# Pneumatic frame gripper for open trays

## Background
An integrator is fitting a robot cell at a customer's plant. The robot lifts filled, open plastic trays off a flat table and sets them down on another. The contents stay below the rim. The integrator needs a pneumatic frame gripper for this tray and robot. Its fitters will adjust the tool on site and may add fittings to it.

## Goals
- Carry 20 kg at up to 4 m/s², and keep hold through an emergency stop of 8 m/s² in any direction.
- Keep hold when air or current fails.
- Accept a tray lying up to 5 mm out of place lengthwise and across, and locate it within 3 mm both ways.
- Grip within 2 s of being lowered.
- Let no dirt or condensate from the air valves fall into the tray.
- Park on a flat table without a stand.

## Constraints
- Tray: 1,260 × 780 mm, 24 mm high, with an outward rim 30 mm wide and 3 mm thick. The rim may stand 3 mm high. The tray may be lifted only by the rims of its short ends.
- Robot wrist: six M8 threads on a 100 mm circle, with an 8 mm dowel and a 40 mm centring plug. Its reach puts the wrist axis 200 mm to the front of the tray's lengthwise centre line, and within 100 mm of mid-length.
- Mass without tray: 60 kg at most.
- Plan size, fully open: 1,750 × 1,050 mm at most.
- Cell supply: 6 bar air, 24 V and a fieldbus. The emergency stop cuts valve current and dumps the pilot air.
- Volume: 12 a year, at a works cost below €12,000 each.
- The maker is a small builder of robot tooling. It pays for no moulds or dies at this volume, and one fitter assembles each gripper.

The designer's answer:

## Lifting an open tray by two rims

I start with the loads. At 4 m/s² upwards, 20 kg weighs 20 × 13.8 = 276 N. In an emergency stop it weighs 20 × 17.8 = 356 N, half at each end.

Squeezing the tray between two jaws is the simplest grip. A 25 mm cylinder with a 10 mm rod pulls 247 N at 6 bar. With friction of 0.3 at both ends that holds 2 × 0.3 × 247 = 148 N, about half of what is needed. So the jaws only locate the tray, and fingers hook under the rim to carry it.

One fixed end and one sliding jaw would save a drive. But the ledge that keeps the rim down reaches 24 mm over the tray, so the robot would have to come down beside the tray and slide in. I let both ends move. The left jaw travels 50 mm and the right 100 mm, and the tool comes straight down.

Each jaw carries three acetal rim seats, two acetal corner pads and three fingers. The seats' upright faces stop 1 mm from each end of the tray, and the pads leave 2 mm at each side. The pads have a 5 mm lead-in, so they gather a tray that lies up to 7 mm off to one side. The seats' ledges stand 3.5 mm above the rim, so a rim 3 mm high still passes. The closed fingers lie 1.5 mm below it.

## Jaws and their drives

The jaws run on size 15 ball guides with wipers, on the outer faces of the frame's long rails. There the carriage plates come down beside the tray's corners and hold the pads directly.

Both cylinders lie inboard of their jaws' beams. A right cylinder outside its jaw would add at least its 252 mm body, and the open tool would be about 1,780 mm long.

The left cylinder hangs from the end cross member, 45 mm from the centre line, and its rod coupling screws straight into the jaw beam. One guide block a side takes its 295 × 0.045 = 13 N m of yaw, still to be checked against the block's rating. The right cylinder stands on the right cross member in line with the robot face, 200 mm off centre. It works the jaw through a push rod and an upright bracket. Its 295 N opening push gives 295 × 0.2 = 59 N m of yaw. So the right jaw has a second pair of blocks 245 mm further in, which turns that into 59 / 0.245 = 241 N of side force.

Elastomer shock absorbers with fixed stops end the closing strokes, two to a jaw. The fitter screws them in or out to set the play at the tray's ends. A pin in each side bar meets the back of a stop block when the jaw is open, so an uncoupled jaw cannot leave its guides.

## Staying shut without air

Each jaw's fingers sit on one 12 mm shaft, turned 60° by a 30 mm crank. The stroke is 2 × 30 × sin 30° = 30 mm, so a compact 20 × 30 cylinder fits. The load acts 12 mm from the shaft and the crank pin's lever is 26 mm. In an emergency stop the rod sees 178 × 12 / 26 = 82 N. The cylinder pulls 141 N, but only with air.

Every cylinder therefore has a spring-applied rod lock: 150 N on the latches and 350 N on the jaws. Air releases the locks only while something moves. Tray and jaw together are about 29 kg. If the jaw valves rested with both sides of the piston filled, 47 N would push the rod out. A lengthwise stop would then ask 29 × 8 + 47 = 279 N, and a lock of 419 N for a margin of 1.5. So all four cylinders' valves empty both sides at rest. That leaves 29 × 8 = 232 N, and 1.5 × 232 = 348 N fits the 350, though the absorbers' push comes on top. Half a kilogram more would need 354 N, so the right jaw's upright bracket is aluminium, and the plates on its second pair of blocks end just below the side bars.

An empty cylinder would lunge as its lock lets go. So before each move, with the locks still set, the controller fills the side that is about to exhaust, and the flow controls can slow the piston from the start. For the jaws' closing it does this while the robot comes down. One valve frees both locks of a side, so both its cylinders stay under pressure until the locks are set again. Latches stopped in mid-stroke open first, since the 188 N that comes before closing would slip their locks.

## A frame for an off-centre wrist

A welded frame of 80 × 40 × 3 steel tube weighs 5.4 kg/m against 3.2 for slotted aluminium profile. Over 4.4 m that is nearly 10 kg more, which takes my 52 kg estimate past the limit. It would also need machining after welding. Profile is sawn and drilled, which serves the cost, and its slots let the integrator move or add fittings.

The rails are 40 × 80 profile, upright. Jaw and half tray load each rail with 19 × 17.8 / 2 = 169 N, 460 mm beyond the right cross member. A 40 mm square profile, at about 9 cm⁴, sags 0.85 mm there. The 80 mm one, at about 70 cm⁴, sags 0.1 mm. It also gives two slots a side and room for two screws at each inner joint.

The robot bolts to a milled 6061 bridge between the inner cross members. With the tool's weight taken as centred over the tray, the twist is 72 × 17.8 × 0.2 = 256 N m. If one end took it all, its two screws, 24 mm apart, would see over 10 kN across them. Tongues 94 mm over the ends sit in the cross members' slots and bring the force down to about 3.5 kN.

## Valves, lines and the pan

Valves, fuses and the I/O module share one box in the left bay. It rises 50 mm above the robot face, but its nearest side is 247 mm from the wrist axis. The valves' ports face down through its floor, so a 1.5 mm aluminium pan hangs underneath. A folded sub-frame carries it in front and two hangers at the rear. An angle strip along each long edge backs the pan's screws and takes knocks.

Three 8 mm air lines, the fieldbus and the 24 V cable come through one lever-locked coupling and run in a spiral wrap along the right cross member. Lines to the jaws are 6 mm and to the latches 4 mm, with a flow control on each working line. The leads of the cylinder switches and tray sensors meet at one distributor.

## Building it alone

One fitter cannot line up a jaw inside the frame, so each end unit is built on the bench round its finger shaft. It is lifted in and moved forward into the grooves of the front carriage plates. Those sit on 1 mm shims, which are the datum. The rear shims are chosen last, from 0.3 to 1.5 mm, and take up the frame's width error.

For service, four screws free the hood. Twelve release the strips and the pan and open the valves' fittings. The wrist bolts go up from below and are reached under the front rail, through the sub-frame's right window.

## Check against the brief

- **20 kg at 4 m/s²:** met upwards, where the latch rod sees 64 N against a 150 N lock. Lengthwise a jaw lock bears 29 × 4 = 116 of 350 N plus the absorbers' push, which is open (next point).
- **Emergency stop at 8 m/s²:** met upwards, with 82 of 150 N on a latch lock. Downwards, 9.8 − 8 = 1.8 m/s² still holds the rim on the fingers; sideways, two pads pass 20 × 8 = 160 N to the guides, past the locks. Lengthwise it isn't shown: 232 of 350 N gives a margin of 1.5 only before the absorbers' push is counted. The right jaw is to be weighed, since above 9.1 kg it eats into that margin. A closed jaw keeps its absorbers pressed, and with the cylinder empty they push it open against the lock. That push comes on top of the 232 N and is to be measured: the lock has 350 − 232 = 118 N left for it, with no margin. It can reach the 247 N that pressed them home, so softer absorbers or a stronger lock must be settled before release. The knock from the tray's 1 mm of play is to be tested, and so is the rim's drag on the fingers in a lengthwise stop. At 1 g lengthwise the jaw lock would carry 284 N, so there is little beyond the brief.
- **Air or current failure:** met at rest, since springs set all four locks: a latch's bears 98 × 12 / 26 = 45 of 150 N, a jaw's at most the absorbers' 247 of 350 N. In motion the points above apply. At rest the valves empty all four cylinders into the exhaust line. Valves that close at rest would trap air in the latches, where the inlet's hand vent cannot reach it. The fitter must still open that vent before reaching in, so that no valve can fill a cylinder again.
- **5 mm out of place:** met. The tightest place is the open left jaw, where a tray 5 mm out both ways clears the pads by about 3 mm.
- **Located within 3 mm:** met, at 1 mm lengthwise and 2 mm across.
- **Grip in 2 s:** to be tested. Travel takes 0.4 s for the right jaw and 0.3 s for the fingers; valve and sensor delays come on top.
- **Valve dirt:** met for the valve box, which lies wholly over the pan. The pan does not reach under the latch cylinders or most of the right jaw cylinder, and their flow controls are valves too. That stays open: they need drip trays, unless the buyer, still to be asked, allows them bare. I expect about 1 mm of sag in the pan, still to be tested.
- **Parking:** met. The corner pads are the lowest points, 3 mm below the rim seats.
- **Wrist position:** met, 200 mm forward and 81 mm from mid-length, of 100 allowed. The bridge has the wrist's six M8 holes, dowel hole and plug recess.
- **Mass:** 52 kg estimated against 60; to be weighed.
- **Plan size:** met, about 1,558 × 937 mm fully open against 1,750 × 1,050.
- **Cost:** not costed; quotes and the fitter's hours must be added up against €12,000 before release. Stock profile, bought cylinders and guides, and parts without moulds or dies serve it.

The weak spots are the right cylinder's offset, which lets that jaw cock slightly until both stops square it, and the strips' long free ends, which are for light knocks only.

design.py (build123d, millimetres) builds the pieces and their assembly, and ends with product, the parts list, where each made piece names the folder of its shop programs. Its other words: bodies: what moves as one, the first standing still; joins: how the copies of a body hold; joints: a tree, each at 0 in the pose drawn; stops: copies that meet at the end of a range; loops: pins that close a linkage; cables: drawn only; order: each copy with the way it comes from, and how far; show: about six seconds of the product at work; stands: false if it is held, hung or bolted down; mounted: what a wall, door or bench holds; along: threaded on before the wire is fixed; part_of: the larger machine; in_place: wound, tied or threaded where it sits; yearly: how many are made in a year; spec: the ratings, loads, sizes and flows of such a product; drives: what moves each axis; tools: tool points with their payload. Part 1 of 4:

FILE: design.py
"""Pneumatic frame gripper: two sliding jaws centre a flat tray, and swinging fingers hook under its rim."""

import functools
import math
from collections import namedtuple

from build123d import *


RIGHT, LEFT = Vector(1, 0, 0), Vector(-1, 0, 0)
REAR, FRONT = Vector(0, 1, 0), Vector(0, -1, 0)
UP, DOWN = Vector(0, 0, 1), Vector(0, 0, -1)
BOTH = (-1, 1)
ON_BASE = (Align.CENTER, Align.CENTER, Align.MIN)
UNDER_TOP = (Align.CENTER, Align.CENTER, Align.MAX)

# Threads: pitch, clearance hole, counterbore; socket screws to ISO 4762 and ISO 7380: head diameter, head height, key
PITCH = {2.5: 0.45, 4: 0.7, 5: 0.8, 6: 1, 8: 1.25, 10: 1.25, 12: 1, 16: 1.5, 22: 1.5}
CLEARANCE = {4: 4.5, 5: 5.5, 6: 6.6, 8: 9, 10: 11, 12: 12.5, 16: 17.5}
COUNTERBORE = {4: 8, 5: 10, 6: 11, 8: 14}
CAP_HEAD = {4: (7, 4, 3), 5: (8.5, 5, 4), 6: (10, 6, 5), 8: (13, 8, 6)}
BUTTON_HEAD = {4: (7.6, 2.2, 2.5), 5: (9.5, 2.75, 3), 6: (10.5, 3.3, 4)}
G18, G18_PITCH = 9.7, 0.907  # G1/8 air port
RIVET_NUT = {4: (6, 10.5), 5: (7, 12)}  # hole and length of the flush blind rivet nuts
LEAD_IN = 0.4
DRILL_POINT = 118

# Slotted profile, slot 8
GRID, PROFILE_R, CORE_D = 40, 4, 6.8
SLOT_W, SLOT_LIP, SLOT_DEPTH = 8, 4.5, 12.25
SLOT_SIDE = [(SLOT_W / 2, 0), (SLOT_W / 2, SLOT_LIP), (6.5, SLOT_LIP), (6.5, 2), (10, 2), (10, 8), (5.75, SLOT_DEPTH)]
PROFILE_WALL, CORNER_VOID = 2, 6.2
WEB_VOID = [(18, 8), (9.5, 8), (7.5, 10.5)]  # a quarter of the middle hollow
HEAD_SEAT = 12.5

# Frame
TOP, RAIL_LENGTH, FRAME_WIDTH, RAIL_H = 220, 1500, 760, 2 * GRID
OUTER_Y = FRAME_WIDTH / 2
RAIL_Y, INNER_Y = OUTER_Y - GRID / 2, OUTER_Y - GRID
RAIL_Z, UNDERSIDE = TOP - GRID, TOP - RAIL_H
UPPER_SLOT, LOWER_SLOT = RAIL_Z + GRID / 2, RAIL_Z - GRID / 2
END_CROSS_X, LEFT_CROSS_X, RIGHT_CROSS_X = -620, -160, 150
CAP_T = 3
TOP_COVER_LENGTH, SIDE_COVER_LENGTH = 1460, 520
GUSSET_LEG, GUSSET_TIP, GUSSET_H, GUSSET_HOLE, GUSSET_GRIP = 45, 4, 35, 25, 9

# Bridge with the robot face
FLANGE_X, FLANGE_Y = 65, -200
BRIDGE_FROM, BRIDGE_TO = LEFT_CROSS_X + GRID / 2 - FLANGE_X, RIGHT_CROSS_X - GRID / 2 - FLANGE_X
BRIDGE_W, BRIDGE_H, BRIDGE_FOOT_W, BRIDGE_FOOT, BRIDGE_R = 70, 45, 94, 6, 10
LUG_SPAN, LUG_ROOT, LUG_TIP, LUG_T = 144, 64, 42, 12
PILOT_D, PILOT_DEPTH, PILOT_LEAD = 40, 12, 1
FLANGE_PCD, FLANGE_BOLTS, FLANGE_DOWEL, FLANGE_SEAT = 100, 6, 8, 15
BRIDGE_SCREW_Y = 12
TONGUE_H, TONGUE_OUT, TONGUE_GAP = SLOT_W - 0.1, 2.5, 66  # in the cross members' slots, against the twist of the off-centre load
POCKET_X, POCKET_LENGTH, POCKET_W, POCKET_DEPTH = -115, 100, 50, 33  # lightening pocket underneath

# Sub-frame, rear hanger, pan and edge strips
STRAP_T, STRAP_OUT, STRAP_H, STRAP_LEG, STRAP_SHORT_LEG, STRAP_STEP = 2, 62, 161, 72, 46, 85
SUBFRAME_X, SUBFRAME_LENGTH, POST_W, WINDOWS = -168, 864, 60, 3
WINDOW_PITCH = (SUBFRAME_LENGTH - POST_W) / WINDOWS
WINDOW_TOP, WINDOW_H, WINDOW_R, STRAP_SCREW_X = 30, 105, 3, 30
HANGER_X, HANGER_LENGTH, ACCESS_D = 28, 156, 14
LOW_HANGER_X, LOW_HANGER_LENGTH, LOW_HANGER_DROP = -380, 84, 40  # carries the pan's rear left corner, behind the box
PAN_FROM, PAN_TO, PAN_Z, PAN_T, PAN_H = -585, 228, 55, 1.5, 27
PAN_X, PAN_LENGTH, PAN_HALF = (PAN_FROM + PAN_TO) / 2, PAN_TO - PAN_FROM, OUTER_Y + STRAP_OUT + PAN_T
PAN_SCREWS_X, PAN_SCREW_Z, PAN_RELIEF = (-560, LOW_HANGER_X, -200, -20, 76, 205), 69, 3 * PAN_T
RIB_Y, RIB_W, RIB_H, RIB_WALL, RIB_SCREW_PITCH = -95, 60, 30, 2, 250
RIB_GROOVE_Y, RIB_GROOVE = -17, (6, 5)
STRIP_X, STRIP_LENGTH, STRIP_TOP, STRIP_W, STRIP_H, STRIP_T = -56, 1330, 80, 25, 40, 4

# Valve box
BOX_W, BOX_D, BOX_H, BOX_GAP, HOOD_T, HOOD_SEAM = 264, 400, 130, 2, 1.5, 0.5
BOX_X, BOX_Y = LEFT_CROSS_X - GRID / 2 - BOX_GAP - BOX_W / 2, INNER_Y - BOX_GAP - BOX_D / 2
BASE_T, BASE_LIP, BASE_SETBACK, BASE_TAB = 3, 26, 10, 28
HOOD_SCREW_Z, HOOD_SCREW_X, HOOD_SCREW_Y = 16, 40, 130
MANIFOLD_X, MANIFOLD_Y, MANIFOLD_W, MANIFOLD_LENGTH, MANIFOLD_H = 44, 92, 90, 202, 28  # in the box
VALVE_FIRST, VALVE_PITCH, PORT_X, AIR_PORTS, PILOT_PORT = -73, 26, 12, [(12, 63), (-12, 83)], (-12, 50)
PORT_WINDOW = (50, 192)
DIN_X, DIN_Y, DIN_LENGTH, DIN_W, DIN_H = -70, 0, 280, 35, 7.5  # top-hat rail to EN 60715
MODULE_Y, MODULE_SIZE, TERMINAL_Y, TERMINAL_SIZE = 45, (70, 130, 70), -90, (52, 6.2, 42)
GLAND_X, GLAND_YS = 85, (-32, -67, -102, -137)  # bus, power, sensor trunk, pressure switch

# Ball guides, size 15, with flange blocks
GUIDE_W, GUIDE_PITCH, GUIDE_END, GUIDE_SEAT = 15, 60, 20, 5.3
LONG_GUIDE, SHORT_GUIDE = 460, 220
BLOCK_H, BLOCK_W, BLOCK_BODY, BLOCK_LENGTH, BLOCK_HOLES, WIPER_T = 24, 47, 39.4, 57.4, (30, 38), 2
SHIM_T = 1  # the front shims are the datum; the rear ones are chosen from 0.3 to 1.5 by feeler gauge once the end unit hangs in its front plates

# End units; u runs outward from the finger shaft
LEFT_JAW_X, RIGHT_JAW_X, PLATES_U = -682, 660, (23, 0)
LEFT_STROKE, LEFT_CLOSING, RIGHT_STROKE, RIGHT_CLOSING = 50, 40, 100, 50
PLATE_Y, PLATE_W, PLATE_T, PLATE_TOP, PLATE_BOTTOM, PLATE_SCREW_U = OUTER_Y + BLOCK_H + SHIM_T, 70, 16, 188, 23, 17
TRAILING_U, TRAILING_W, TRAILING_SCREW_U, TRAILING_EYE, TRAILING_BOTTOM = -245, 45, 11, 16, 92  # ends just below the side bar, to spare the jaw's rod lock
BAR_Z, BAR_H, BAR_T, GROOVE_DEPTH, GROOVE_PLAY, GROOVE_LEAD = 117.5, 35, 15, 2, 0.2, 0.5
BAR_OUT, LONG_BAR_IN, SHORT_BAR_IN = 68, -300, -108
BEAM_U, BEAM_W, BEAM_H, BEAM_SCREW = 22, 40, 25, 13
BAR_Y = PLATE_Y + GROOVE_DEPTH - BAR_T
BEAM_HALF, BEAM_BOTTOM = BAR_Y + GROOVE_DEPTH, BAR_Z - BEAM_H / 2
LEAD_CLAMPS, CLAMP_SIZE, CLAMP_EYE = [(49, 22), (51, -95)], (36, 24, 26), (-16, 14)  # u and y on the left and the right beam
PAD_U, PAD_BOTTOM, PAD_H, PAD_LEAD, PAD_SCREWS_Z = 30, 5, 43, (10, 5), (30, 41)
STOP_SIZE, STOP_Y, ABSORBER_Y, ABSORBER_OUT, STOP_SCREW_X, STOP_SEAT = (44, 50, 35), 347, 334, 20, 12, 10
CATCH_D, CATCH_LENGTH = 8, 45  # a pin in each side bar meets the back of the stop block when the jaw is open

# Finger latch
SHAFT_D, SHAFT_Z, SHAFT_HALF, SHAFT_PLAY, SHAFT_LEAD, END_PLAY = 12, 50, 305, 0.04, 0.4, 0.5
BEARINGS_Y, BEARING_IN, BEARING_W, BEARING_BOTTOM, BEARING_LEDGE, BEARING_SCREW_Y = (-270, 0, 270), -16, 32, 38, 2, 8
BUSH_D, BUSH_PRESS, BUSH_LENGTH, BUSH_FLANGE = 14, 0.06, 17, (20, 1)
BUSH_BORE = 12.1  # as sold; in its H7 seat it closes to 12.04 (E10), which leaves the shaft 0.08 of play
KEY_W, KEY_LENGTH, KEYSEAT_DEPTH, KEYWAY_TOP = 4, 14, 2.5, 7.8  # parallel keys to DIN 6885 for a shaft of 12
SEAT_IN, SEAT_BOTTOM, SEAT_SCREW_U, SEAT_LEAD, SEAT_LEAD_ANGLE = -20, 8, 15, 3, 20
HUB, FINGER_T, FINGER_BACK, FINGER_THROAT, FINGER_TIP, LIP_T, FINGER_R = 12, 16, 25, 13, -12, 8, 4.5
RUBBER_LENGTH, RUBBER_T = 20, 3
FINGER_SIDES = (-1, -1, 1)
FINGERS_Y = [y + side * (BEARING_W / 2 + BUSH_FLANGE[1] + END_PLAY + FINGER_T / 2) for y, side in zip(BEARINGS_Y, FINGER_SIDES)]
CRANK_R, SWING, CRANK_T, CRANK_NOSE, CRANK_NECK = 30, 60, 10, 7, (-15, 10.5)
DOWEL_D, DOWEL_LENGTH, DOWEL_PRESS = 6, 24, 0.03
PIN_U, PIN_Z = -CRANK_R * math.cos(math.radians(SWING / 2)), CRANK_R * math.sin(math.radians(SWING / 2))
LATCH_U, LATCH_Y, LATCH_STROKE = -28, 45, 30
YOKE_SIZE, YOKE_UNDER, YOKE_THROAT, YOKE_OVER, YOKE_SLOT, YOKE_PLAY = (20, 25), 7, 9, 16, (13, 6.1), 3
LATCH_PLATE_W, LATCH_PLATE_T, LATCH_SCREWS_U = 40, 6, (32, 52)
COMPACT_W, COMPACT_BARREL, COMPACT_LOCK, COMPACT_BORE, COMPACT_HOLES, COMPACT_PORTS = 36, 67, 22, 20, 22, (9, 61)  # the barrel stands on its rod lock
COMPACT_SHOULDER, COMPACT_THREAD = 7, (6, 10)  # the rod's end when drawn in, and its female thread
COMPACT_H = COMPACT_LOCK + COMPACT_BARREL
LATCH_Z = round(SHAFT_Z + PIN_Z + YOKE_OVER + COMPACT_SHOULDER)  # low enough for the left cylinder to pass under the end cross member
SENSOR_U, SENSOR_Y, SENSOR_Z, SENSOR_LENGTH, SENSOR_BRACKET_W, SENSOR_BRACKET_T = -17, 150, 62, 63, 25, 4

# Jaw drives: round cylinders to ISO 6432, bore 25
BORE, BARREL_D, ROD_D, NOSE_D, NOSE, TAIL, LOCK_D, LOCK_LENGTH, END_CAP, PISTON = 25, 26.5, 10, 22, 28, 22, 30, 82, 24, 20
ROD_OUT, ROD_THREAD, ROD_ENGAGED, PORT_FLAT, PORT_IN, LOCK_BOSS = 28, 22, 10, 11.5, 9, (20, 20, -12)
CUSHION_R = 7
NOSE_NUT, COUPLING_D, COUPLING_LENGTH, THIN_NUT = (32, 8), 24, 44, 5
FOOT_T, FOOT_SEAT = 25, 11
TAIL_FOOT_W, TAIL_FOOT_DROP, TAIL_FOOT_R, TAIL_FOOT_SCREW = 76, 33, 16, 27
NOSE_FOOT_W, NOSE_FOOT_Z, NOSE_FOOT_SCREW = 50, (-22, 98), 13
BRACKET_W, BRACKET_T, BRACKET_R, BRACKET_SCREW = 60, 10, 16, 18
PUSH_D, PUSH_STUD, PUSH_FLATS, RELIEF = 18, 26, (15, 14, 30), (8, 3)
SUPPLY_BAR = 6
BARREL_LENGTH = 2 * END_CAP + PISTON + 2  # and the stroke
RIGHT_NOSE_X = RIGHT_CROSS_X + GRID / 2 + FOOT_T + NOSE_NUT[1] + BARREL_LENGTH + RIGHT_STROKE + LOCK_LENGTH
LEFT_NOSE_X = END_CROSS_X + GRID / 2 + FOOT_T + NOSE_NUT[1]
COUPLING_Z = NOSE + ROD_OUT - ROD_ENGAGED  # from the nose's shoulder, with the rod drawn in
STUD_GAP = LEFT_NOSE_X - LEFT_CLOSING - COUPLING_Z - COUPLING_LENGTH - THIN_NUT - (LEFT_JAW_X - BEAM_U)  # the stud's lock nut bears on the beam
PUSH_X = RIGHT_NOSE_X + RIGHT_CLOSING + COUPLING_Z + COUPLING_LENGTH + STUD_GAP + THIN_NUT
PUSH_LENGTH = RIGHT_JAW_X + BEAM_U + BEAM_W - PUSH_X

# Air inlet, sensor distributor and the lead to the robot
INLET_X, INLET_Z, INLET_SIZE = 32, 184, (114, 68, 45)
INLET_FEEDS, INLET_OUTLETS = (-22, 0, 22), (-42, -20, 2)
DISTRIBUTOR_Y, DISTRIBUTOR_SIZE, SOCKET_PITCH, SOCKET_FIRST, TRUNK_SOCKET, PLUG_LENGTH = -155, (150, 56, 20), 26, -45, 55, 42
ROBOT_PLUG_AT, ROBOT_PLUG_SIZE, ROBOT_PLUG_REAR = (192, 318, 175), (44, 120, 60), 21
ENTRY_R, INSERT_AT, INSERT_SIZE, CONTACT_PITCH = 13, (-46, -40), (14, 96, 30), 18  # where its lines come in, and its mating face
SPARE_AT, SPARE_TURN = (300, 135, 110), 36
WRAP_D, WRAP_T, WRAP_PITCH, WRAP_GAP, STRAND_R = 32, 1.5, 22, 3, 8
WRAP_Z, SADDLES_Y, SADDLE_W = 240, (80, -20), 5
WRAP_PATH = [(192, 318, 180), (190, 311, 218), (180, 278, 245), (163, 220, 247), (152, 150, 242), *[(RIGHT_CROSS_X, y, WRAP_Z) for y in (100, 60, 0, -40)], (158, -120, 240), (183, -174, 238), (222, -200, 233), (285, -200, 226)]
HUNG_Y = -135  # the saddle that carries the right unit's lines under the cross member
TIE_X, TIE_EYE, TIE_W, TIE_T = 420, 15, 4.8, 1.2
LOOP_TIE_EYE, LOOP_TIE_OFF, PAIR_TIE_EYE = 22, 2.5, 7.5  # pulled tight on their lines

# The tray that is handled
TRAY_LENGTH, TRAY_W, TRAY_H, TRAY_T, TRAY_RIM = 1260, 780, 24, 3, 30
RIM_UNDER, RIM_OVER, END_GAP = 1.5, 3.5, 1  # play under and over the rim, which may stand 3 high; at each end of the tray, set by the shock absorbers
TRAY_X = (LEFT_JAW_X + LEFT_CLOSING + RIGHT_JAW_X - RIGHT_CLOSING) / 2
RIM_U = TRAY_X + TRAY_LENGTH / 2 - (RIGHT_JAW_X - RIGHT_CLOSING)
SEAT_FACE, LEDGE_Z = RIM_U + END_GAP, TRAY_H + RIM_OVER
LIP_Z = TRAY_H - TRAY_T - RIM_UNDER - RUBBER_T - SHAFT_Z


# ---------------------------------------------------------------- holes

Bore = namedtuple("Bore", "kind size at along depth through seat")


def clear(size, at, along, depth, seat=0):
    """A clearance hole through `depth` for a screw of that size, counterbored `seat` deep."""
    return Bore("clear", size, Vector(at), along, depth, True, seat)


def tapped(size, at, along, depth, through=False):
    return Bore("tapped", size, Vector(at), along, depth, through, 0)


def reamed(size, at, along, depth, through=False):
    """A hole reamed to H7."""
    return Bore("reamed", size, Vector(at), along, depth, through, 0)


def riveted(size, at, along, depth):
    """The hole for a blind rivet nut in a thin wall."""
    return Bore("riveted", size, Vector(at), along, depth, True, 0)


def mouth(bore):
    """The finished diameter behind the lead-in."""
    return RIVET_NUT[bore.size][0] if bore.kind == "riveted" else bore.size


def pilot(bore):
    """Diameter and depth of what is drilled first."""
    if bore.kind == "tapped":
        return round(bore.size - PITCH[bore.size] + 0.001, 1), bore.depth + 3 * PITCH[bore.size]
    if bore.kind == "reamed":
        return round(bore.size) - (0.2 if bore.size <= 13 else 0.25), bore.depth + 1.5
    return CLEARANCE[bore.size] if bore.kind == "clear" else mouth(bore), bore.depth


def point_length(d):
    return d / 2 / math.tan(math.radians(DRILL_POINT / 2))


def outline(plane, points):
    with BuildSketch(plane) as sketch:
        Polygon(*points, align=None)
    return sketch.sketch


def spin(points, mode=Mode.ADD):
    """Revolves a half section of (radius, z) about Z."""
    revolve(outline(Plane.XZ, points), Axis.Z, mode=mode)


def hole_shape(bore):
    d, deep = pilot(bore)
    if bore.kind == "clear":
        head = [(COUNTERBORE[bore.size] / 2, 0), (COUNTERBORE[bore.size] / 2, bore.seat), (d / 2, bore.seat)] if bore.seat else [(d / 2, 0)]
        wall = [*head, (d / 2, bore.depth), (0, bore.depth)]
    else:
        r = mouth(bore) / 2
        floor = [(0, bore.depth)] if bore.through else [(d / 2, bore.depth), (d / 2, deep), (0, deep + point_length(d))]
        wall = [(r + LEAD_IN, 0), (r, LEAD_IN), (r, bore.depth), *floor]
    with BuildPart() as hole:
        spin([(0, 0), *wall])
    return hole.part


def drill(bores):
    for bore in bores:
        add(Plane(bore.at, z_dir=bore.along) * hole_shape(bore), mode=Mode.SUBTRACT)


def mirrored(bores, axis):
    """The holes of the piece of the other hand."""
    flip = lambda v: v - axis * 2 * v.dot(axis)
    return [b._replace(at=flip(b.at), along=flip(b.along)) for b in bores]


def thread(size, start, end, male=False):
    return {"male": male, "d": size, "pitch": PITCH.get(size, G18_PITCH), "from": list(start), "to": list(end)}


def threads(bores):
    return [thread(b.size, b.at, b.at + b.along * b.depth) for b in bores if b.kind == "tapped"]


def block(x, y, z, mode=Mode.ADD):
    """A box between two values on each axis."""
    with Locations((sum(x) / 2, sum(y) / 2, sum(z) / 2)):
        Box(x[1] - x[0], y[1] - y[0], z[1] - z[0], mode=mode)


def peg(d, at, along, length, mode=Mode.ADD):
    with Locations(Plane(at, z_dir=along)):
        Cylinder(d / 2, length, align=ON_BASE, mode=mode)


def hexagon(flats, z, height, mode=Mode.ADD):
    with BuildSketch(Plane.XY.offset(z)) as sketch:
        RegularPolygon(flats / 2, 6, major_radius=False)
    extrude(sketch.sketch, height, mode=mode)


def about(size):
    return -size / 2, size / 2


# ---------------------------------------------------------------- frame


def profile_section(plane, height):
    """Slotted profile 40 wide and `height` high."""
    cores = [0] if height == GRID else [-GRID / 2, GRID / 2]
    slot = [(t, -d) for t, d in SLOT_SIDE] + [(-t, -d) for t, d in reversed(SLOT_SIDE)]
    mouths = [Location((0, s * height / 2), 90 - 90 * s) for s in BOTH] + [Location((s * GRID / 2, c), -90 * s) for s in BOTH for c in cores]
    inset = 2 * PROFILE_WALL + CORNER_VOID
    with BuildSketch(plane) as section:
        RectangleRounded(GRID, height, PROFILE_R)
        with Locations(*mouths):
            Polygon(*reversed(slot), align=None, mode=Mode.SUBTRACT)
        with Locations(*[(0, c) for c in cores]):
            Circle(CORE_D / 2, mode=Mode.SUBTRACT)
        with GridLocations(GRID - inset, height - inset, 2, 2):
            RectangleRounded(CORNER_VOID, CORNER_VOID, PROFILE_R - PROFILE_WALL, mode=Mode.SUBTRACT)
        if height > GRID:
            half = WEB_VOID + [(-x, y) for x, y in reversed(WEB_VOID)]
            Polygon(*half, *[(-x, -y) for x, y in half], align=None, mode=Mode.SUBTRACT)
    return section.sketch


CROSS_SCREWS = [(END_CROSS_X, GRID / 2)] + [(x, s * GRID / 2) for x in (LEFT_CROSS_X, RIGHT_CROSS_X) for s in BOTH]
RAIL_HOLES = [clear(8, (x, -GRID / 2, z), REAR, GRID, HEAD_SEAT) for x, z in CROSS_SCREWS]
END_CROSS_HOLES = [tapped(8, (0, s * INNER_Y, 0), FRONT * s, 26, True) for s in BOTH]
CROSS_END_HOLES = [tapped(8, (0, s * INNER_Y, k * GRID / 2), FRONT * s, 26, True) for s in BOTH for k in BOTH]
CROSS_BRIDGE_HOLES = [clear(8, (-GRID / 2, FLANGE_Y + s * BRIDGE_SCREW_Y, GRID / 2), RIGHT, GRID, HEAD_SEAT) for s in BOTH]


def make_front_rail():
    with BuildPart() as rail:
        extrude(profile_section(Plane.YZ, RAIL_H), RAIL_LENGTH / 2, both=True)
        drill(RAIL_HOLES)
    return rail.part


def make_rear_rail():
    with BuildPart() as rail:
        mirror(make_front_rail(), Plane.XZ)
    return rail.part


def make_end_cross_member():
    with BuildPart() as member:
        extrude(profile_section(Plane.XZ, GRID), INNER_Y, both=True)
        drill(END_CROSS_HOLES)
    return member.part


def make_left_cross_member():
    with BuildPart() as member:
        extrude(profile_section(Plane.XZ, RAIL_H), INNER_Y, both=True)
        drill(CROSS_END_HOLES + CROSS_BRIDGE_HOLES)
    return member.part


def make_right_cross_member():
    with BuildPart() as member:
        mirror(make_left_cross_member(), Plane.YZ)
    return member.part


GUSSET_OUTLINE = [(0, 0), (GUSSET_LEG, 0), (GUSSET_LEG, GUSSET_TIP), (GUSSET_TIP, GUSSET_LEG), (0, GUSSET_LEG)]
GUSSET_MOUTH = GUSSET_LEG + GUSSET_TIP - GUSSET_HOLE + COUNTERBORE[8] / 2 + 1
GUSSET_HOLES = [
    clear(8, (GUSSET_HOLE, GUSSET_MOUTH, 0), FRONT, GUSSET_MOUTH, GUSSET_MOUTH - GUSSET_GRIP),
    clear(8, (GUSSET_MOUTH, GUSSET_HOLE, 0), LEFT, GUSSET_MOUTH, GUSSET_MOUTH - GUSSET_GRIP),
]


def make_gusset():
    with BuildPart() as gusset:
        extrude(outline(Plane.XY, GUSSET_OUTLINE), GUSSET_H / 2, both=True)
        drill(GUSSET_HOLES)
    return gusset.part


def bridge_plan(lugs=False, tongues=False):
    """The bridge from above: a beam with a foot at each end, with or without the lugs of the robot face and the feet's tongues."""
    middle = (BRIDGE_FROM + BRIDGE_TO) / 2
    with BuildSketch() as plan:
        with Locations((middle, 0)):
            Rectangle(BRIDGE_TO - BRIDGE_FROM, BRIDGE_W)
        with Locations((BRIDGE_FROM + BRIDGE_FOOT / 2, 0), (BRIDGE_TO - BRIDGE_FOOT / 2, 0)):
            Rectangle(BRIDGE_FOOT, BRIDGE_FOOT_W)
        if lugs:
            half = [(LUG_ROOT / 2, BRIDGE_W / 2), (LUG_TIP / 2, LUG_SPAN / 2), (-LUG_TIP / 2, LUG_SPAN / 2), (-LUG_ROOT / 2, BRIDGE_W / 2)]
            Polygon(*half, *[(-x, -y) for x, y in half], align=None)
        fillet([v for v in plan.vertices() if abs(abs(v.Y) - BRIDGE_W / 2) < 0.01], BRIDGE_R)
        if tongues:
            with Locations((BRIDGE_FROM - TONGUE_OUT / 2, 0), (BRIDGE_TO + TONGUE_OUT / 2, 0)):
                Rectangle(TONGUE_OUT, BRIDGE_FOOT_W)
            with Locations((BRIDGE_FROM - 2 * BRIDGE_R, 0), (BRIDGE_TO + 2 * BRIDGE_R, 0)):
                RectangleRounded(4 * BRIDGE_R, TONGUE_GAP, BRIDGE_R, mode=Mode.SUBTRACT)
    return plan.sketch


def bridge_pocket():
    with BuildSketch(Plane.XY.offset(-BRIDGE_H)) as pocket:
        with Locations((POCKET_X, 0)):
            RectangleRounded(POCKET_LENGTH, POCKET_W, BRIDGE_R)
    return pocket.sketch


# The bolts go up into the wrist's tapped holes; the dowel lies midway between two of them
BOLTS_AT = [(REAR * (FLANGE_PCD / 2)).rotate(Axis.Z, k * 360 / FLANGE_BOLTS) for k in range(FLANGE_BOLTS)]
FLANGE_HOLES = [clear(8, at, DOWN, LUG_T) if abs(at.Y) > BRIDGE_W / 2 else clear(8, at + DOWN * BRIDGE_H, UP, BRIDGE_H, FLANGE_SEAT) for at in BOLTS_AT]
FLANGE_HOLES += [reamed(FLANGE_DOWEL, LEFT * (FLANGE_PCD / 2), DOWN, 10)]
BRIDGE_END_HOLES = [tapped(8, (x, s * BRIDGE_SCREW_Y, -GRID / 2), way, 26) for x, way in ((BRIDGE_FROM, RIGHT), (BRIDGE_TO, LEFT)) for s in BOTH]


def make_bridge():
    with BuildPart() as bridge:
        extrude(bridge_plan(), BRIDGE_H, dir=DOWN)
        extrude(Pos(0, 0, -GRID / 2) * bridge_plan(tongues=True), TONGUE_H / 2, both=True)
        extrude(bridge_plan(lugs=True), LUG_T, dir=DOWN)
        extrude(bridge_pocket(), POCKET_DEPTH, dir=UP, mode=Mode.SUBTRACT)
        r = PILOT_D / 2
        spin([(0, 0), (r + PILOT_LEAD, 0), (r, -PILOT_LEAD), (r, -PILOT_DEPTH), (0, -PILOT_DEPTH)], Mode.SUBTRACT)
        drill(FLANGE_HOLES + BRIDGE_END_HOLES)
    return bridge.part


# ---------------------------------------------------------------- sheet work


def channel(plane, width, t, first, second):
    """The section of a sheet bent twice at an inner radius of t: its back lies on y = 0, centred, and its legs hang down."""
    with BuildSketch(plane) as section:
        w = width / 2
        Polygon((w, 0), (-w, 0), (-w, -first), (t - w, -first), (t - w, -t), (w - t, -t), (w - t, -second), (w, -second), align=None)
        fillet([v for v in section.sketch_local.vertices() if abs(v.Y) < 0.01], 2 * t)
        fillet([v for v in section.sketch_local.vertices() if abs(v.Y + t) < 0.01], t)
    return section.sketch


WINDOWS_X = [(k - (WINDOWS - 1) / 2) * WINDOW_PITCH for k in range(WINDOWS)]
STRAP_Y = OUTER_Y + STRAP_OUT / 2
SUBFRAME_HOLES = [clear(6, (x + s * STRAP_SCREW_X, STRAP_OUT / 2 - STRAP_T, LOWER_SLOT - TOP), REAR, STRAP_T) for x in WINDOWS_X for s in BOTH]
SUBFRAME_PAN_HOLES = [riveted(5, (x - SUBFRAME_X, -STRAP_OUT / 2, PAN_SCREW_Z - TOP), REAR, STRAP_T) for x in PAN_SCREWS_X]
HANGER_HOLES = [clear(6, (s * STRAP_SCREW_X, STRAP_T - STRAP_OUT / 2, LOWER_SLOT - TOP), FRONT, STRAP_T) for s in BOTH]
ON_HANGER = [x for x in PAN_SCREWS_X if abs(x - HANGER_X) < HANGER_LENGTH / 2]
HANGER_PAN_HOLES = [riveted(5, (x - HANGER_X, STRAP_OUT / 2, PAN_SCREW_Z - TOP), FRONT, STRAP_T) for x in ON_HANGER]
LOW_HANGER_PAN_HOLES = [riveted(5, (0, STRAP_OUT / 2, PAN_SCREW_Z - TOP), FRONT, STRAP_T)]


def make_subframe():
    with BuildPart() as frame:
        extrude(channel(Plane.YZ, STRAP_OUT, STRAP_T, STRAP_H, STRAP_LEG), SUBFRAME_LENGTH / 2, both=True)
        with BuildSketch(Plane.XZ):
            with Locations(*[(x, -WINDOW_TOP - WINDOW_H / 2) for x in WINDOWS_X]):
                RectangleRounded(WINDOW_PITCH - POST_W, WINDOW_H, WINDOW_R)
        extrude(amount=STRAP_OUT, mode=Mode.SUBTRACT)
        # The inner leg steps up over the left guide
        block((-SUBFRAME_LENGTH / 2, STRAP_STEP - SUBFRAME_LENGTH / 2), (0, STRAP_OUT), (-STRAP_LEG, -STRAP_SHORT_LEG), Mode.SUBTRACT)
        drill(SUBFRAME_HOLES + SUBFRAME_PAN_HOLES)
    return frame.part


def hanger(length, drop, pan_holes):
    """Its back lies `drop` under the top of the rail."""
    with BuildPart() as strap:
        extrude(channel(Plane.YZ.shift_origin((0, 0, -drop)), STRAP_OUT, STRAP_T, STRAP_LEG - drop, STRAP_H - drop), length / 2, both=True)
        for hole in HANGER_HOLES:  # for the driver
            peg(ACCESS_D, hole.at, REAR, STRAP_OUT, Mode.SUBTRACT)
        drill(HANGER_HOLES + pan_holes)
    return strap.part


def make_rear_hanger():
    return hanger(HANGER_LENGTH, 0, HANGER_PAN_HOLES)


def make_low_hanger():
    return hanger(LOW_HANGER_LENGTH, LOW_HANGER_DROP, LOW_HANGER_PAN_HOLES)


RIB_SCREWS_X = [(k - 1.5) * RIB_SCREW_PITCH for k in range(4)]
ON_RIM = [x for x in PAN_SCREWS_X if x not in (*ON_HANGER, LOW_HANGER_X)]
PAN_SIDE_HOLES = [clear(5, (x - PAN_X, s * PAN_HALF, PAN_SCREW_Z - PAN_Z), FRONT * s, PAN_T) for s in BOTH for x in PAN_SCREWS_X if s < 0 or x not in ON_RIM]
PAN_NUT_HOLES = [riveted(5, (x - PAN_X, PAN_HALF, PAN_SCREW_Z - PAN_Z), FRONT, PAN_T) for x in ON_RIM]
PAN_RIB_HOLES = [clear(5, (x, RIB_Y, 0), UP, PAN_T) for x in RIB_SCREWS_X]
RIB_HOLES = [riveted(5, (x, 0, -RIB_H / 2), UP, RIB_WALL) for x in RIB_SCREWS_X]
STRIP_HOLES = [clear(5, (x - STRIP_X, -STRIP_T, PAN_SCREW_Z - STRIP_TOP), REAR, STRIP_T) for x in PAN_SCREWS_X]


def make_pan():
    """Keeps dirt and oil of the valves off the work; its open corners lie beside the tray. The end walls span the frame's width and carry the rib."""
    with BuildPart() as pan:
        extrude(channel(Plane((0, 0, 0), REAR, LEFT), 2 * PAN_HALF, PAN_T, PAN_H, PAN_H), PAN_LENGTH / 2 - PAN_RELIEF, both=True)
        extrude(channel(Plane((0, 0, 0), RIGHT, REAR), PAN_LENGTH, PAN_T, PAN_H, PAN_H), PAN_HALF - PAN_RELIEF, both=True)
        drill(PAN_SIDE_HOLES + PAN_NUT_HOLES + PAN_RIB_HOLES)
    return pan.part


def rib_section(plane):
    """A hollow profile with one groove along its top."""
    wide, deep = RIB_GROOVE
    with BuildSketch(plane) as section:
        Rectangle(RIB_W, RIB_H)
        Rectangle(RIB_W - 2 * RIB_WALL, RIB_H - 2 * RIB_WALL, mode=Mode.SUBTRACT)
        with Locations((RIB_GROOVE_Y, RIB_H / 2)):
            Rectangle(wide + 2 * RIB_WALL, deep + RIB_WALL, align=(Align.CENTER, Align.MAX))
            Rectangle(wide, deep, align=(Align.CENTER, Align.MAX), mode=Mode.SUBTRACT)
    return section.sketch


def make_pan_rib():
    """Bridges the pan from one end wall to the other."""
    with BuildPart() as rib:
        extrude(rib_section(Plane.YZ), PAN_LENGTH / 2 - PAN_RELIEF, both=True)
        drill(RIB_HOLES)
    return rib.part


STRIP_SECTION = [(0, 0), (-STRIP_W, 0), (-STRIP_W, -STRIP_T), (-STRIP_T, -STRIP_T), (-STRIP_T, -STRIP_H), (0, -STRIP_H)]


def make_front_strip():
    with BuildPart() as strip:
        extrude(outline(Plane.YZ, STRIP_SECTION), STRIP_LENGTH / 2, both=True)
        drill(STRIP_HOLES)
    return strip.part


def make_rear_strip():
    with BuildPart() as strip:
        mirror(make_front_strip(), Plane.XZ)
    return strip.part


LIP_X, LIP_Y = BOX_W / 2 - HOOD_T, BOX_D / 2 - HOOD_T
LEFT_LIP, FRONT_LIP = (size / 2 - BASE_TAB - 2 * BASE_T for size in (BOX_D, BOX_W))  # half their lengths
BASE_RIGHT, BASE_REAR = BOX_W / 2 + BOX_GAP + GRID, BOX_D / 2 + BOX_GAP + GRID
HOOD_HOLES = [clear(4, (s * HOOD_SCREW_X, -BOX_D / 2, HOOD_SCREW_Z), REAR, HOOD_T) for s in BOTH]
HOOD_HOLES += [clear(4, (-BOX_W / 2, s * HOOD_SCREW_Y, HOOD_SCREW_Z), RIGHT, HOOD_T) for s in BOTH]
BASE_LIP_HOLES = [riveted(4, b.at + b.along * HOOD_T, b.along, BASE_T) for b in HOOD_HOLES]
BASE_FRAME_HOLES = [clear(6, (BASE_RIGHT - GRID / 2, y, -BASE_T), UP, BASE_T) for y in (-165, 0, 165)]
BASE_FRAME_HOLES += [clear(6, (x, BASE_REAR - GRID / 2, -BASE_T), UP, BASE_T) for x in (-95, 60)]
MANIFOLD_HOLES = [clear(5, (s * (MANIFOLD_W / 2 - 7), k * (MANIFOLD_LENGTH / 2 - 7), MANIFOLD_H), DOWN, MANIFOLD_H, 8) for s in BOTH for k in BOTH]
DIN_HOLES = [clear(5, (0, s * (DIN_LENGTH / 2 - 12), 1), DOWN, 1) for s in BOTH]
BASE_NUT_HOLES = [riveted(5, (MANIFOLD_X + b.at.X, MANIFOLD_Y + b.at.Y, 0), DOWN, BASE_T) for b in MANIFOLD_HOLES]
BASE_NUT_HOLES += [riveted(5, (DIN_X, DIN_Y + b.at.Y, 0), DOWN, BASE_T) for b in DIN_HOLES]
GLAND_HOLE = 16.5


def box_floor():
    """The flat middle of the box's base, with the window for the valves' ports and the holes for the glands."""
    left, front, bend = BASE_SETBACK - LIP_X, BASE_SETBACK - LIP_Y, 2 * BASE_T
    with BuildSketch() as floor:
        with Locations(((left + BASE_RIGHT) / 2, (front + BASE_REAR) / 2)):
            RectangleRounded(BASE_RIGHT - left, BASE_REAR - front, BASE_T)
        Rectangle(LIP_X - bend, 2 * LEFT_LIP, align=(Align.MAX, Align.CENTER))
        Rectangle(2 * FRONT_LIP, LIP_Y - bend, align=(Align.CENTER, Align.MAX))
        with Locations((-BOX_W / 2, -BOX_D / 2)):  # the hood's free corner stands on this tab
            RectangleRounded(BASE_TAB, BASE_TAB, BASE_T, align=Align.MIN)
        with Locations((MANIFOLD_X, MANIFOLD_Y)):
            RectangleRounded(*PORT_WINDOW, 5, mode=Mode.SUBTRACT)
        with Locations(*[(GLAND_X, y) for y in GLAND_YS]):
            Circle(GLAND_HOLE / 2, mode=Mode.SUBTRACT)
    return floor.sketch


def upturned_lip(plane, out):
    """The section of a lip of the base, whose outer face lies at -out."""
    with BuildSketch(plane) as section:
        with Locations((2 * BASE_T - out, BASE_T)):
            Circle(2 * BASE_T)
            Circle(BASE_T, mode=Mode.SUBTRACT)
            Rectangle(2 * BASE_T, 2 * BASE_T, align=Align.MAX, mode=Mode.INTERSECT)
        with Locations((-out, BASE_T)):
            Rectangle(BASE_T, BASE_LIP - BASE_T, align=Align.MIN)
    return section.sketch


def make_box_base():
    with BuildPart() as base:
        extrude(box_floor(), BASE_T, dir=DOWN)
        extrude(upturned_lip(Plane.XZ, LIP_X), LEFT_LIP, both=True)
        extrude(upturned_lip(Plane.YZ, LIP_Y), FRONT_LIP, both=True)
        drill(BASE_FRAME_HOLES + BASE_NUT_HOLES + BASE_LIP_HOLES)
    return base.part


HOOD_RELIEF = 3 * HOOD_T


def make_box_hood():
    with BuildPart() as hood:
        extrude(channel(Plane.XZ.shift_origin((0, 0, BOX_H)), BOX_W, HOOD_T, BOX_H, BOX_H), BOX_D / 2 - HOOD_RELIEF, both=True)
        extrude(channel(Plane.YZ.shift_origin((0, 0, BOX_H)), BOX_D, HOOD_T, BOX_H, BOX_H), BOX_W / 2 - HOOD_RELIEF, both=True)
        # Below the corner reliefs the end walls lap the side walls
        with GridLocations(0, BOX_D - HOOD_T, 1, 2):
            Box(BOX_W, HOOD_T, BOX_H - HOOD_RELIEF, align=ON_BASE)
        with GridLocations(BOX_W - HOOD_T, 0, 2, 1):
            Box(HOOD_T, BOX_D - 2 * (HOOD_T + HOOD_SEAM), BOX_H - HOOD_RELIEF, align=ON_BASE)
        drill(HOOD_HOLES)
    return hood.part


# ---------------------------------------------------------------- end units

BLOCK_SCREW_HOLES = [clear(5, (s * BLOCK_HOLES[0] / 2, PLATE_T, k * BLOCK_HOLES[1] / 2), FRONT, PLATE_T, 5) for s in BOTH for k in BOTH]
GROOVE_Z = tuple(BAR_Z - LOWER_SLOT + edge for edge in about(BAR_H + GROOVE_PLAY))
PLATE_BAR_HOLES = [clear(6, (s * PLATE_SCREW_U, PLATE_T, BAR_Z - LOWER_SLOT), FRONT, PLATE_T - GROOVE_DEPTH, 6.5) for s in BOTH]
PLATE_PAD_HOLES = [tapped(5, (s * PLATE_W / 2, PLATE_T / 2, z - LOWER_SLOT), LEFT * s, 12) for s in BOTH for z in PAD_SCREWS_Z]
TRAILING_BAR_HOLES = [clear(6, (s * TRAILING_SCREW_U, PLATE_T, BAR_Z - LOWER_SLOT), FRONT, PLATE_T - GROOVE_DEPTH, 6.5) for s in BOTH]


def groove_outline(edges):
    """Across a groove between two edges, and into it, with a lead-in on each side."""
    flank = lambda edge, out: [(edge + out * GROOVE_LEAD, 0), (edge, GROOVE_LEAD), (edge, GROOVE_DEPTH)]
    return flank(edges[1], 1) + flank(edges[0], -1)[::-1]


def grooved_plate(width, holes, bottom=PLATE_BOTTOM):
    """A plate on a guide block, with a groove for the side bar."""
    with BuildPart() as plate:
        block(about(width), (0, PLATE_T), (bottom - LOWER_SLOT, PLATE_TOP - LOWER_SLOT))
        chamfer(plate.edges().filter_by(Axis.Y), 2)
        extrude(outline(Plane.ZY, groove_outline(GROOVE_Z)), width, both=True, mode=Mode.SUBTRACT)
        drill(holes)
    return plate.part


def make_carriage_plate():
    """Tapped on both edges, so that one plate serves all four corners."""
    return grooved_plate(PLATE_W, BLOCK_SCREW_HOLES + PLATE_BAR_HOLES + PLATE_PAD_HOLES)


TRAILING_HOLES = BLOCK_SCREW_HOLES + TRAILING_BAR_HOLES + [clear(TRAILING_EYE, (0, PLATE_T, 0), FRONT, PLATE_T)]


def make_trailing_plate():
    return grooved_plate(TRAILING_W, TRAILING_HOLES, TRAILING_BOTTOM)


def make_guide_shim():
    with BuildPart() as shim:
        with BuildSketch():
            RectangleRounded(BLOCK_BODY, BLOCK_W, 2)
            with GridLocations(*BLOCK_HOLES, 2, 2):
                Circle(CLEARANCE[5] / 2, mode=Mode.SUBTRACT)
        extrude(amount=SHIM_T)
    return shim.part


BEAM_MIDDLE = BEAM_U + BEAM_W / 2
BEAM_GROOVE = tuple(BEAM_MIDDLE + edge for edge in about(BEAM_W + GROOVE_PLAY))
BAR_BEAM_HOLES = [clear(6, (BEAM_MIDDLE + s * BEAM_SCREW, BAR_T, 0), FRONT, BAR_T - GROOVE_DEPTH, 6.5) for s in BOTH]


def plate_threads(u, spread):
    return [tapped(6, (u + s * spread, BAR_T, 0), FRONT, BAR_T, True) for s in BOTH]


CATCHES_U = [BEAM_U - ABSORBER_OUT - STOP_SIZE[0] - stroke - CATCH_D / 2 for stroke in (LEFT_STROKE, RIGHT_STROKE)]
CATCH_HOLES = [reamed(CATCH_D - DOWEL_PRESS, (u, BAR_T, 0), FRONT, BAR_T, True) for u in CATCHES_U]
SHORT_BAR_HOLES = BAR_BEAM_HOLES + plate_threads(PLATES_U[0], PLATE_SCREW_U) + CATCH_HOLES[:1]
LONG_BAR_HOLES = BAR_BEAM_HOLES + plate_threads(PLATES_U[1], PLATE_SCREW_U) + plate_threads(TRAILING_U, TRAILING_SCREW_U) + CATCH_HOLES[1:]


def side_bar(inner_end, holes):
    """Both edges are milled to fit the plates' grooves."""
    with BuildPart() as bar:
        block((inner_end, BAR_OUT), (0, BAR_T), about(BAR_H))
        extrude(outline(Plane.XY, groove_outline(BEAM_GROOVE)), BAR_H, both=True, mode=Mode.SUBTRACT)
        drill(holes)
    return bar.part


def make_long_side_bar():
    return side_bar(LONG_BAR_IN, LONG_BAR_HOLES)


def make_short_side_bar():
    return side_bar(SHORT_BAR_IN, SHORT_BAR_HOLES)


BEAM_HOLES = [tapped(6, (BEAM_MIDDLE + k * BEAM_SCREW, s * BEAM_HALF, 0), FRONT * s, 16) for s in BOTH for k in BOTH]
BEAM_HOLES += [tapped(6, (u, y, BEAM_H / 2), DOWN, 15) for u, y in LEAD_CLAMPS]
BEAM_HOLES += [tapped(6, (BEAM_U, y + s * BEARING_SCREW_Y, 0), RIGHT, 15) for y in BEARINGS_Y for s in BOTH]
BEAM_HOLES += [tapped(6, (u, LATCH_Y, -BEAM_H / 2), UP, 15) for u in LATCH_SCREWS_U]
BEAM_HOLES += [tapped(5, (u, SENSOR_Y, -BEAM_H / 2), UP, 15) for u in LATCH_SCREWS_U]
BEAM_HOLES += [tapped(8, (BEAM_U + BEAM_W, FLANGE_Y + s * BRACKET_SCREW, 0), LEFT, 18) for s in BOTH]  # for the right drive
BEAM_HOLES += [tapped(10, (BEAM_U, -LATCH_Y, 0), RIGHT, 18)]  # for the left drive


def make_jaw_beam():
    """Both edges are milled: they fit the side bars' grooves, and the inner one lines up the bearing blocks."""
    with BuildPart() as beam:
        block((BEAM_U, BEAM_U + BEAM_W), (-BEAM_HALF, BEAM_HALF), about(BEAM_H))
        drill(BEAM_HOLES)
    return beam.part


PAD_IN = BAR_Y - PLATE_Y - PLATE_T / 2
PAD_OUTLINE = [(PAD_U / 2, PLATE_T / 2), (-PAD_U / 2, PLATE_T / 2), (-PAD_U / 2, PAD_IN + PAD_LEAD[1]), (PAD_LEAD[0] - PAD_U / 2, PAD_IN), (PAD_U / 2 - PAD_LEAD[0], PAD_IN), (PAD_U / 2, PAD_IN + PAD_LEAD[1])]
PAD_HOLES = [clear(5, (-PAD_U / 2, 0, z), RIGHT, PAD_U) for z in PAD_SCREWS_Z]


def make_corner_pad():
    """Centres the tray across the frame. It clears the table that the tray stands on, and is a foot when the gripper is put down."""
    with BuildPart() as pad:
        extrude(outline(Plane.XY.offset(PAD_BOTTOM), PAD_OUTLINE), PAD_H)
        drill(PAD_HOLES)
    return pad.part


STOP_SCREW_HOLES = [clear(6, (s * STOP_SCREW_X, RAIL_Y - STOP_Y, -STOP_SIZE[2]), UP, STOP_SIZE[2], STOP_SEAT) for s in BOTH]
STOP_HOLES = STOP_SCREW_HOLES + [tapped(12, (STOP_SIZE[0] / 2, ABSORBER_Y - STOP_Y, BAR_Z - UNDERSIDE), LEFT, STOP_SIZE[0], True)]


def make_stop_block():
    with BuildPart() as stop:
        Box(*STOP_SIZE, align=UNDER_TOP)
        chamfer(stop.edges().filter_by(Axis.Z), 2)
        drill(STOP_HOLES)
    return stop.part


BEARING_OUT, BEARING_TOP = BEAM_U + BEARING_LEDGE, BAR_Z + BEAM_H / 2 - SHAFT_Z
BEARING_SCREW_HOLES = [clear(6, (BEARING_IN, s * BEARING_SCREW_Y, BAR_Z - SHAFT_Z), RIGHT, BEAM_U - BEARING_IN) for s in BOTH]
BEARING_HOLES = BEARING_SCREW_HOLES + [reamed(BUSH_D, (0, BEARING_W / 2, 0), FRONT, BEARING_W, True)]
BEARING_HOLES += [tapped(5, (SEAT_SCREW_U, s * BEARING_SCREW_Y, BEARING_BOTTOM - SHAFT_Z), UP, 12) for s in BOTH]
BEARING_FOOT, BEARING_CHAMFER = BEARING_BOTTOM - SHAFT_Z, 3
BEARING_OUTLINE = [(BEARING_OUT, BEARING_FOOT), (BEARING_OUT, BEARING_TOP), (BEARING_IN + BEARING_CHAMFER, BEARING_TOP), (BEARING_IN, BEARING_TOP - BEARING_CHAMFER),
                   (BEARING_IN, BEARING_FOOT + BEARING_CHAMFER), (BEARING_IN + BEARING_CHAMFER, BEARING_FOOT)]


def make_bearing_block():
    with BuildPart() as bearing:
        extrude(outline(Plane.XZ, BEARING_OUTLINE), BEARING_W / 2, both=True)
        block((BEAM_U, BEARING_OUT), about(BEARING_W), (BEAM_BOTTOM - SHAFT_Z, BEARING_TOP), Mode.SUBTRACT)
        drill(BEARING_HOLES)
    return bearing.part


SEAT_HOLES = [clear(5, (SEAT_SCREW_U, s * BEARING_SCREW_Y, SEAT_BOTTOM), UP, BEARING_BOTTOM - SEAT_BOTTOM, 10) for s in BOTH]


def seat_outline():
    lead_end = SEAT_IN + SEAT_LEAD / math.tan(math.radians(SEAT_LEAD_ANGLE))
    return [(SEAT_FACE, SEAT_BOTTOM), (BEARING_OUT, SEAT_BOTTOM), (BEARING_OUT, BEARING_BOTTOM), (SEAT_IN, BEARING_BOTTOM), (SEAT_IN, LEDGE_Z + SEAT_LEAD), (lead_end, LEDGE_Z), (SEAT_FACE, LEDGE_Z)]


def make_rim_seat():
    """Its upright face centres the tray along the frame; its ledge keeps the rim from jumping off the finger."""
    with BuildPart() as seat:
        extrude(outline(Plane.XZ, seat_outline()), BEARING_W / 2, both=True)
        drill(SEAT_HOLES)
    return seat.part


def keyway(length):
    block(about(KEY_W), about(length), (0, KEYWAY_TOP), Mode.SUBTRACT)


FINGER_SCREW_HOLE = tapped(6, (FINGER_BACK, 0, 0), LEFT, FINGER_BACK - 4, True)
FINGER_HOLES = [FINGER_SCREW_HOLE, reamed(SHAFT_D, (0, FINGER_T / 2, 0), FRONT, FINGER_T, True)]


def make_finger():
    """A key turns it, and a set screw keeps its place along the shaft. Without air, the latch cylinder's rod lock holds it shut."""
    heel = LIP_Z - LIP_T
    corners = [(FINGER_BACK, HUB), (-HUB, HUB), (-HUB, -HUB), (FINGER_THROAT, -HUB), (FINGER_THROAT, LIP_Z), (FINGER_TIP, LIP_Z), (FINGER_TIP, heel), (FINGER_BACK, heel)]
    with BuildPart() as finger:
        with BuildSketch(Plane.XZ) as side:
            Polygon(*corners, align=None)
            fillet([v for v in side.sketch_local.vertices() if v.X > FINGER_TIP + 1 or v.Y > LIP_Z + 1], FINGER_R)
        extrude(amount=FINGER_T / 2, both=True)
        drill(FINGER_HOLES)
        keyway(FINGER_T)
    return finger.part


def make_finger_pad():
    with BuildPart() as pad:
        with BuildSketch():
            RectangleRounded(RUBBER_LENGTH, FINGER_T, 2)
        extrude(amount=RUBBER_T)
    return pad.part


KEYS_Y, KEY_Z = [*FINGERS_Y, LATCH_Y], SHAFT_D / 2 - KEYSEAT_DEPTH


def key_plan(y=0, z=0):
    with BuildSketch(Plane.XY.offset(z)) as plan:
        with Locations((0, y)):
            SlotOverall(KEY_LENGTH, KEY_W, rotation=90)
    return plan.sketch


def make_finger_shaft():
    """The four keyseats lie in one line, which sets the fingers level with each other."""
    with BuildPart() as shaft:
        peg(SHAFT_D - SHAFT_PLAY, FRONT * SHAFT_HALF, REAR, 2 * SHAFT_HALF)
        chamfer(shaft.edges().filter_by(GeomType.CIRCLE), SHAFT_LEAD)
        for y in KEYS_Y:
            extrude(key_plan(y, KEY_Z), KEYSEAT_DEPTH, mode=Mode.SUBTRACT)
    return shaft.part


CRANK_SCREW_HOLE = tapped(5, (HUB, 0, 0), LEFT, HUB - 4, True)

CRANK_HOLES = [reamed(d, (u, CRANK_T / 2, z), FRONT, CRANK_T, True) for d, u, z in ((SHAFT_D, 0, 0), (DOWEL_D - DOWEL_PRESS, PIN_U, PIN_Z))] + [CRANK_SCREW_HOLE]


def crank_outline():
    """The neck dips to clear the yoke when the fingers are open."""
    nose_u, nose_z = PIN_U - CRANK_NOSE, PIN_Z + CRANK_NOSE
    brow = CRANK_NECK[0] - (nose_z - CRANK_NECK[1]) / math.tan(math.radians(SWING))
    with BuildSketch(Plane.XZ) as side:
        Polygon((HUB, -HUB), (HUB, HUB), CRANK_NECK, (brow, nose_z), (nose_u, nose_z), (nose_u, PIN_Z - CRANK_NOSE / 2), (2 - HUB, -HUB), align=None)
        fillet(side.sketch_local.vertices(), CRANK_NOSE - 2)
    return side.sketch


def make_crank():
    with BuildPart() as crank:
        extrude(crank_outline(), CRANK_T / 2, both=True)
        drill(CRANK_HOLES)
        keyway(CRANK_T)
    return crank.part


YOKE_HOLES = [tapped(COMPACT_THREAD[0], (0, 0, YOKE_OVER), DOWN, YOKE_OVER - YOKE_THROAT, True)]


def yoke_slot():
    with BuildSketch(Plane.XZ) as slot:
        SlotOverall(*YOKE_SLOT)
    return slot.sketch


def make_yoke():
    """Straddles the crank, whose pin runs in its slots. A stud draws it against the rod's end."""
    with BuildPart() as yoke:
        block(about(YOKE_SIZE[0]), about(YOKE_SIZE[1]), (-YOKE_UNDER, YOKE_OVER))
        block(about(YOKE_SIZE[0]), about(CRANK_T + YOKE_PLAY), (-YOKE_UNDER, YOKE_THROAT), Mode.SUBTRACT)
        extrude(yoke_slot(), YOKE_SIZE[1], both=True, mode=Mode.SUBTRACT)
        drill(YOKE_HOLES)
    return yoke.part


COMPACT_CORNERS = [(s * COMPACT_HOLES / 2, k * COMPACT_HOLES / 2) for s in BOTH for k in BOTH]
LATCH_DROP = BEAM_BOTTOM - LATCH_Z
LATCH_PLATE_H = LATCH_DROP + LATCH_PLATE_T
LATCH_PLATE_SCREW_HOLES = [clear(6, (u, 0, -LATCH_PLATE_H), UP, LATCH_PLATE_H) for u in LATCH_SCREWS_U]
LATCH_PLATE_HOLES = [*LATCH_PLATE_SCREW_HOLES, clear(12, (LATCH_U, 0, -LATCH_DROP), DOWN, LATCH_PLATE_T)]
LATCH_PLATE_HOLES += [tapped(4, (LATCH_U + x, y, -LATCH_DROP), DOWN, LATCH_PLATE_T, True) for x, y in COMPACT_CORNERS]
SENSOR_SCREW_HOLES = [clear(5, (u, 0, -SENSOR_BRACKET_T), UP, SENSOR_BRACKET_T) for u in LATCH_SCREWS_U]
SENSOR_BRACKET_HOLES = [*SENSOR_SCREW_HOLES, clear(12, (SENSOR_U, 0, 0), DOWN, SENSOR_BRACKET_T)]


def outrigger_plan(centre, width):
    """A plate under the jaw beam that reaches in to `centre`."""
    inner, outer = centre - width / 2, BEAM_U + BEAM_W
    with BuildSketch() as plan:
        with Locations(((inner + outer) / 2, 0)):
            RectangleRounded(outer - inner, width, 4)
    return plan.sketch


def make_latch_plate():
    """Steps down from the jaw beam to the latch cylinder."""
    with BuildPart() as plate:
        extrude(outrigger_plan(LATCH_U, LATCH_PLATE_W), -LATCH_PLATE_H)
        block((LATCH_U - LATCH_PLATE_W, BEAM_U), about(LATCH_PLATE_W), (-LATCH_DROP, 0), Mode.SUBTRACT)
        drill(LATCH_PLATE_HOLES)
    return plate.part


def make_sensor_bracket():
    with BuildPart() as bracket:
        extrude(outrigger_plan(SENSOR_U, SENSOR_BRACKET_W), -SENSOR_BRACKET_T)
        drill(SENSOR_BRACKET_HOLES)
    return bracket.part


# ---------------------------------------------------------------- jaw drives

FOOT_SCREW_HOLES = [clear(6, (FOOT_T, s * TAIL_FOOT_SCREW, LOWER_SLOT - RAIL_Z), LEFT, FOOT_T, FOOT_SEAT) for s in BOTH]
CYLINDER_THREAD = tapped(NOSE_D, (FOOT_T, 0, 0), LEFT, FOOT_T, True)  # M22 x 1.5 nose and tail of ISO 6432
FOOT_HOLES = FOOT_SCREW_HOLES + [CYLINDER_THREAD]


def make_tail_foot():
    """Stands in the lower slot. Its shoulders leave the bridge's screws in view, and its own lie clear of the cylinder's nut."""
    apex, half = TAIL_FOOT_R * math.sqrt(2), TAIL_FOOT_W / 2
    with BuildPart() as foot:
        with BuildSketch(Plane.YZ) as face:
            Polygon((half, -TAIL_FOOT_DROP), (half, apex - half), (0, apex), (-half, apex - half), (-half, -TAIL_FOOT_DROP), align=None)
            fillet(face.sketch_local.vertices().sort_by(Axis.Y)[-1], TAIL_FOOT_R)
            fillet([v for v in face.sketch_local.vertices() if v.Y < 0], 4)
        extrude(amount=FOOT_T)
        drill(FOOT_HOLES)
    return foot.part


NOSE_FOOT_SCREW_HOLES = [clear(8, (FOOT_T, s * NOSE_FOOT_SCREW, UPPER_SLOT - BAR_Z), LEFT, FOOT_T, FOOT_SEAT) for s in BOTH]
NOSE_FOOT_HOLES = NOSE_FOOT_SCREW_HOLES + [CYLINDER_THREAD]


def make_nose_foot():
    """Hangs the left cylinder under the end cross member."""
    with BuildPart() as foot:
        block((0, FOOT_T), about(NOSE_FOOT_W), NOSE_FOOT_Z)
        chamfer(foot.edges().filter_by(Axis.X), 4)
        drill(NOSE_FOOT_HOLES)
    return foot.part


BRACKET_RISE = RAIL_Z - BAR_Z
BRACKET_SCREW_HOLES = [clear(8, (BRACKET_T, s * BRACKET_SCREW, 0), LEFT, BRACKET_T) for s in BOTH]
BRACKET_HOLES = BRACKET_SCREW_HOLES + [clear(10, (BRACKET_T, 0, BRACKET_RISE), LEFT, BRACKET_T)]


def make_drive_bracket():
    side = [(BRACKET_W / 2, -BEAM_H / 2 - 2), (BRACKET_W / 2, BEAM_H), (BRACKET_R, BRACKET_RISE + BRACKET_R)]
    with BuildPart() as bracket:
        with BuildSketch(Plane.YZ) as face:
            Polygon(*side, *[(-y, z) for y, z in reversed(side)], align=None)
            fillet(face.sketch_local.vertices(), 5)
        extrude(amount=BRACKET_T)
        drill(BRACKET_HOLES)
    return bracket.part


PUSH_HOLE = tapped(ROD_D, (0, 0, 0), UP, 18)
PUSH_CHAMFER = 1
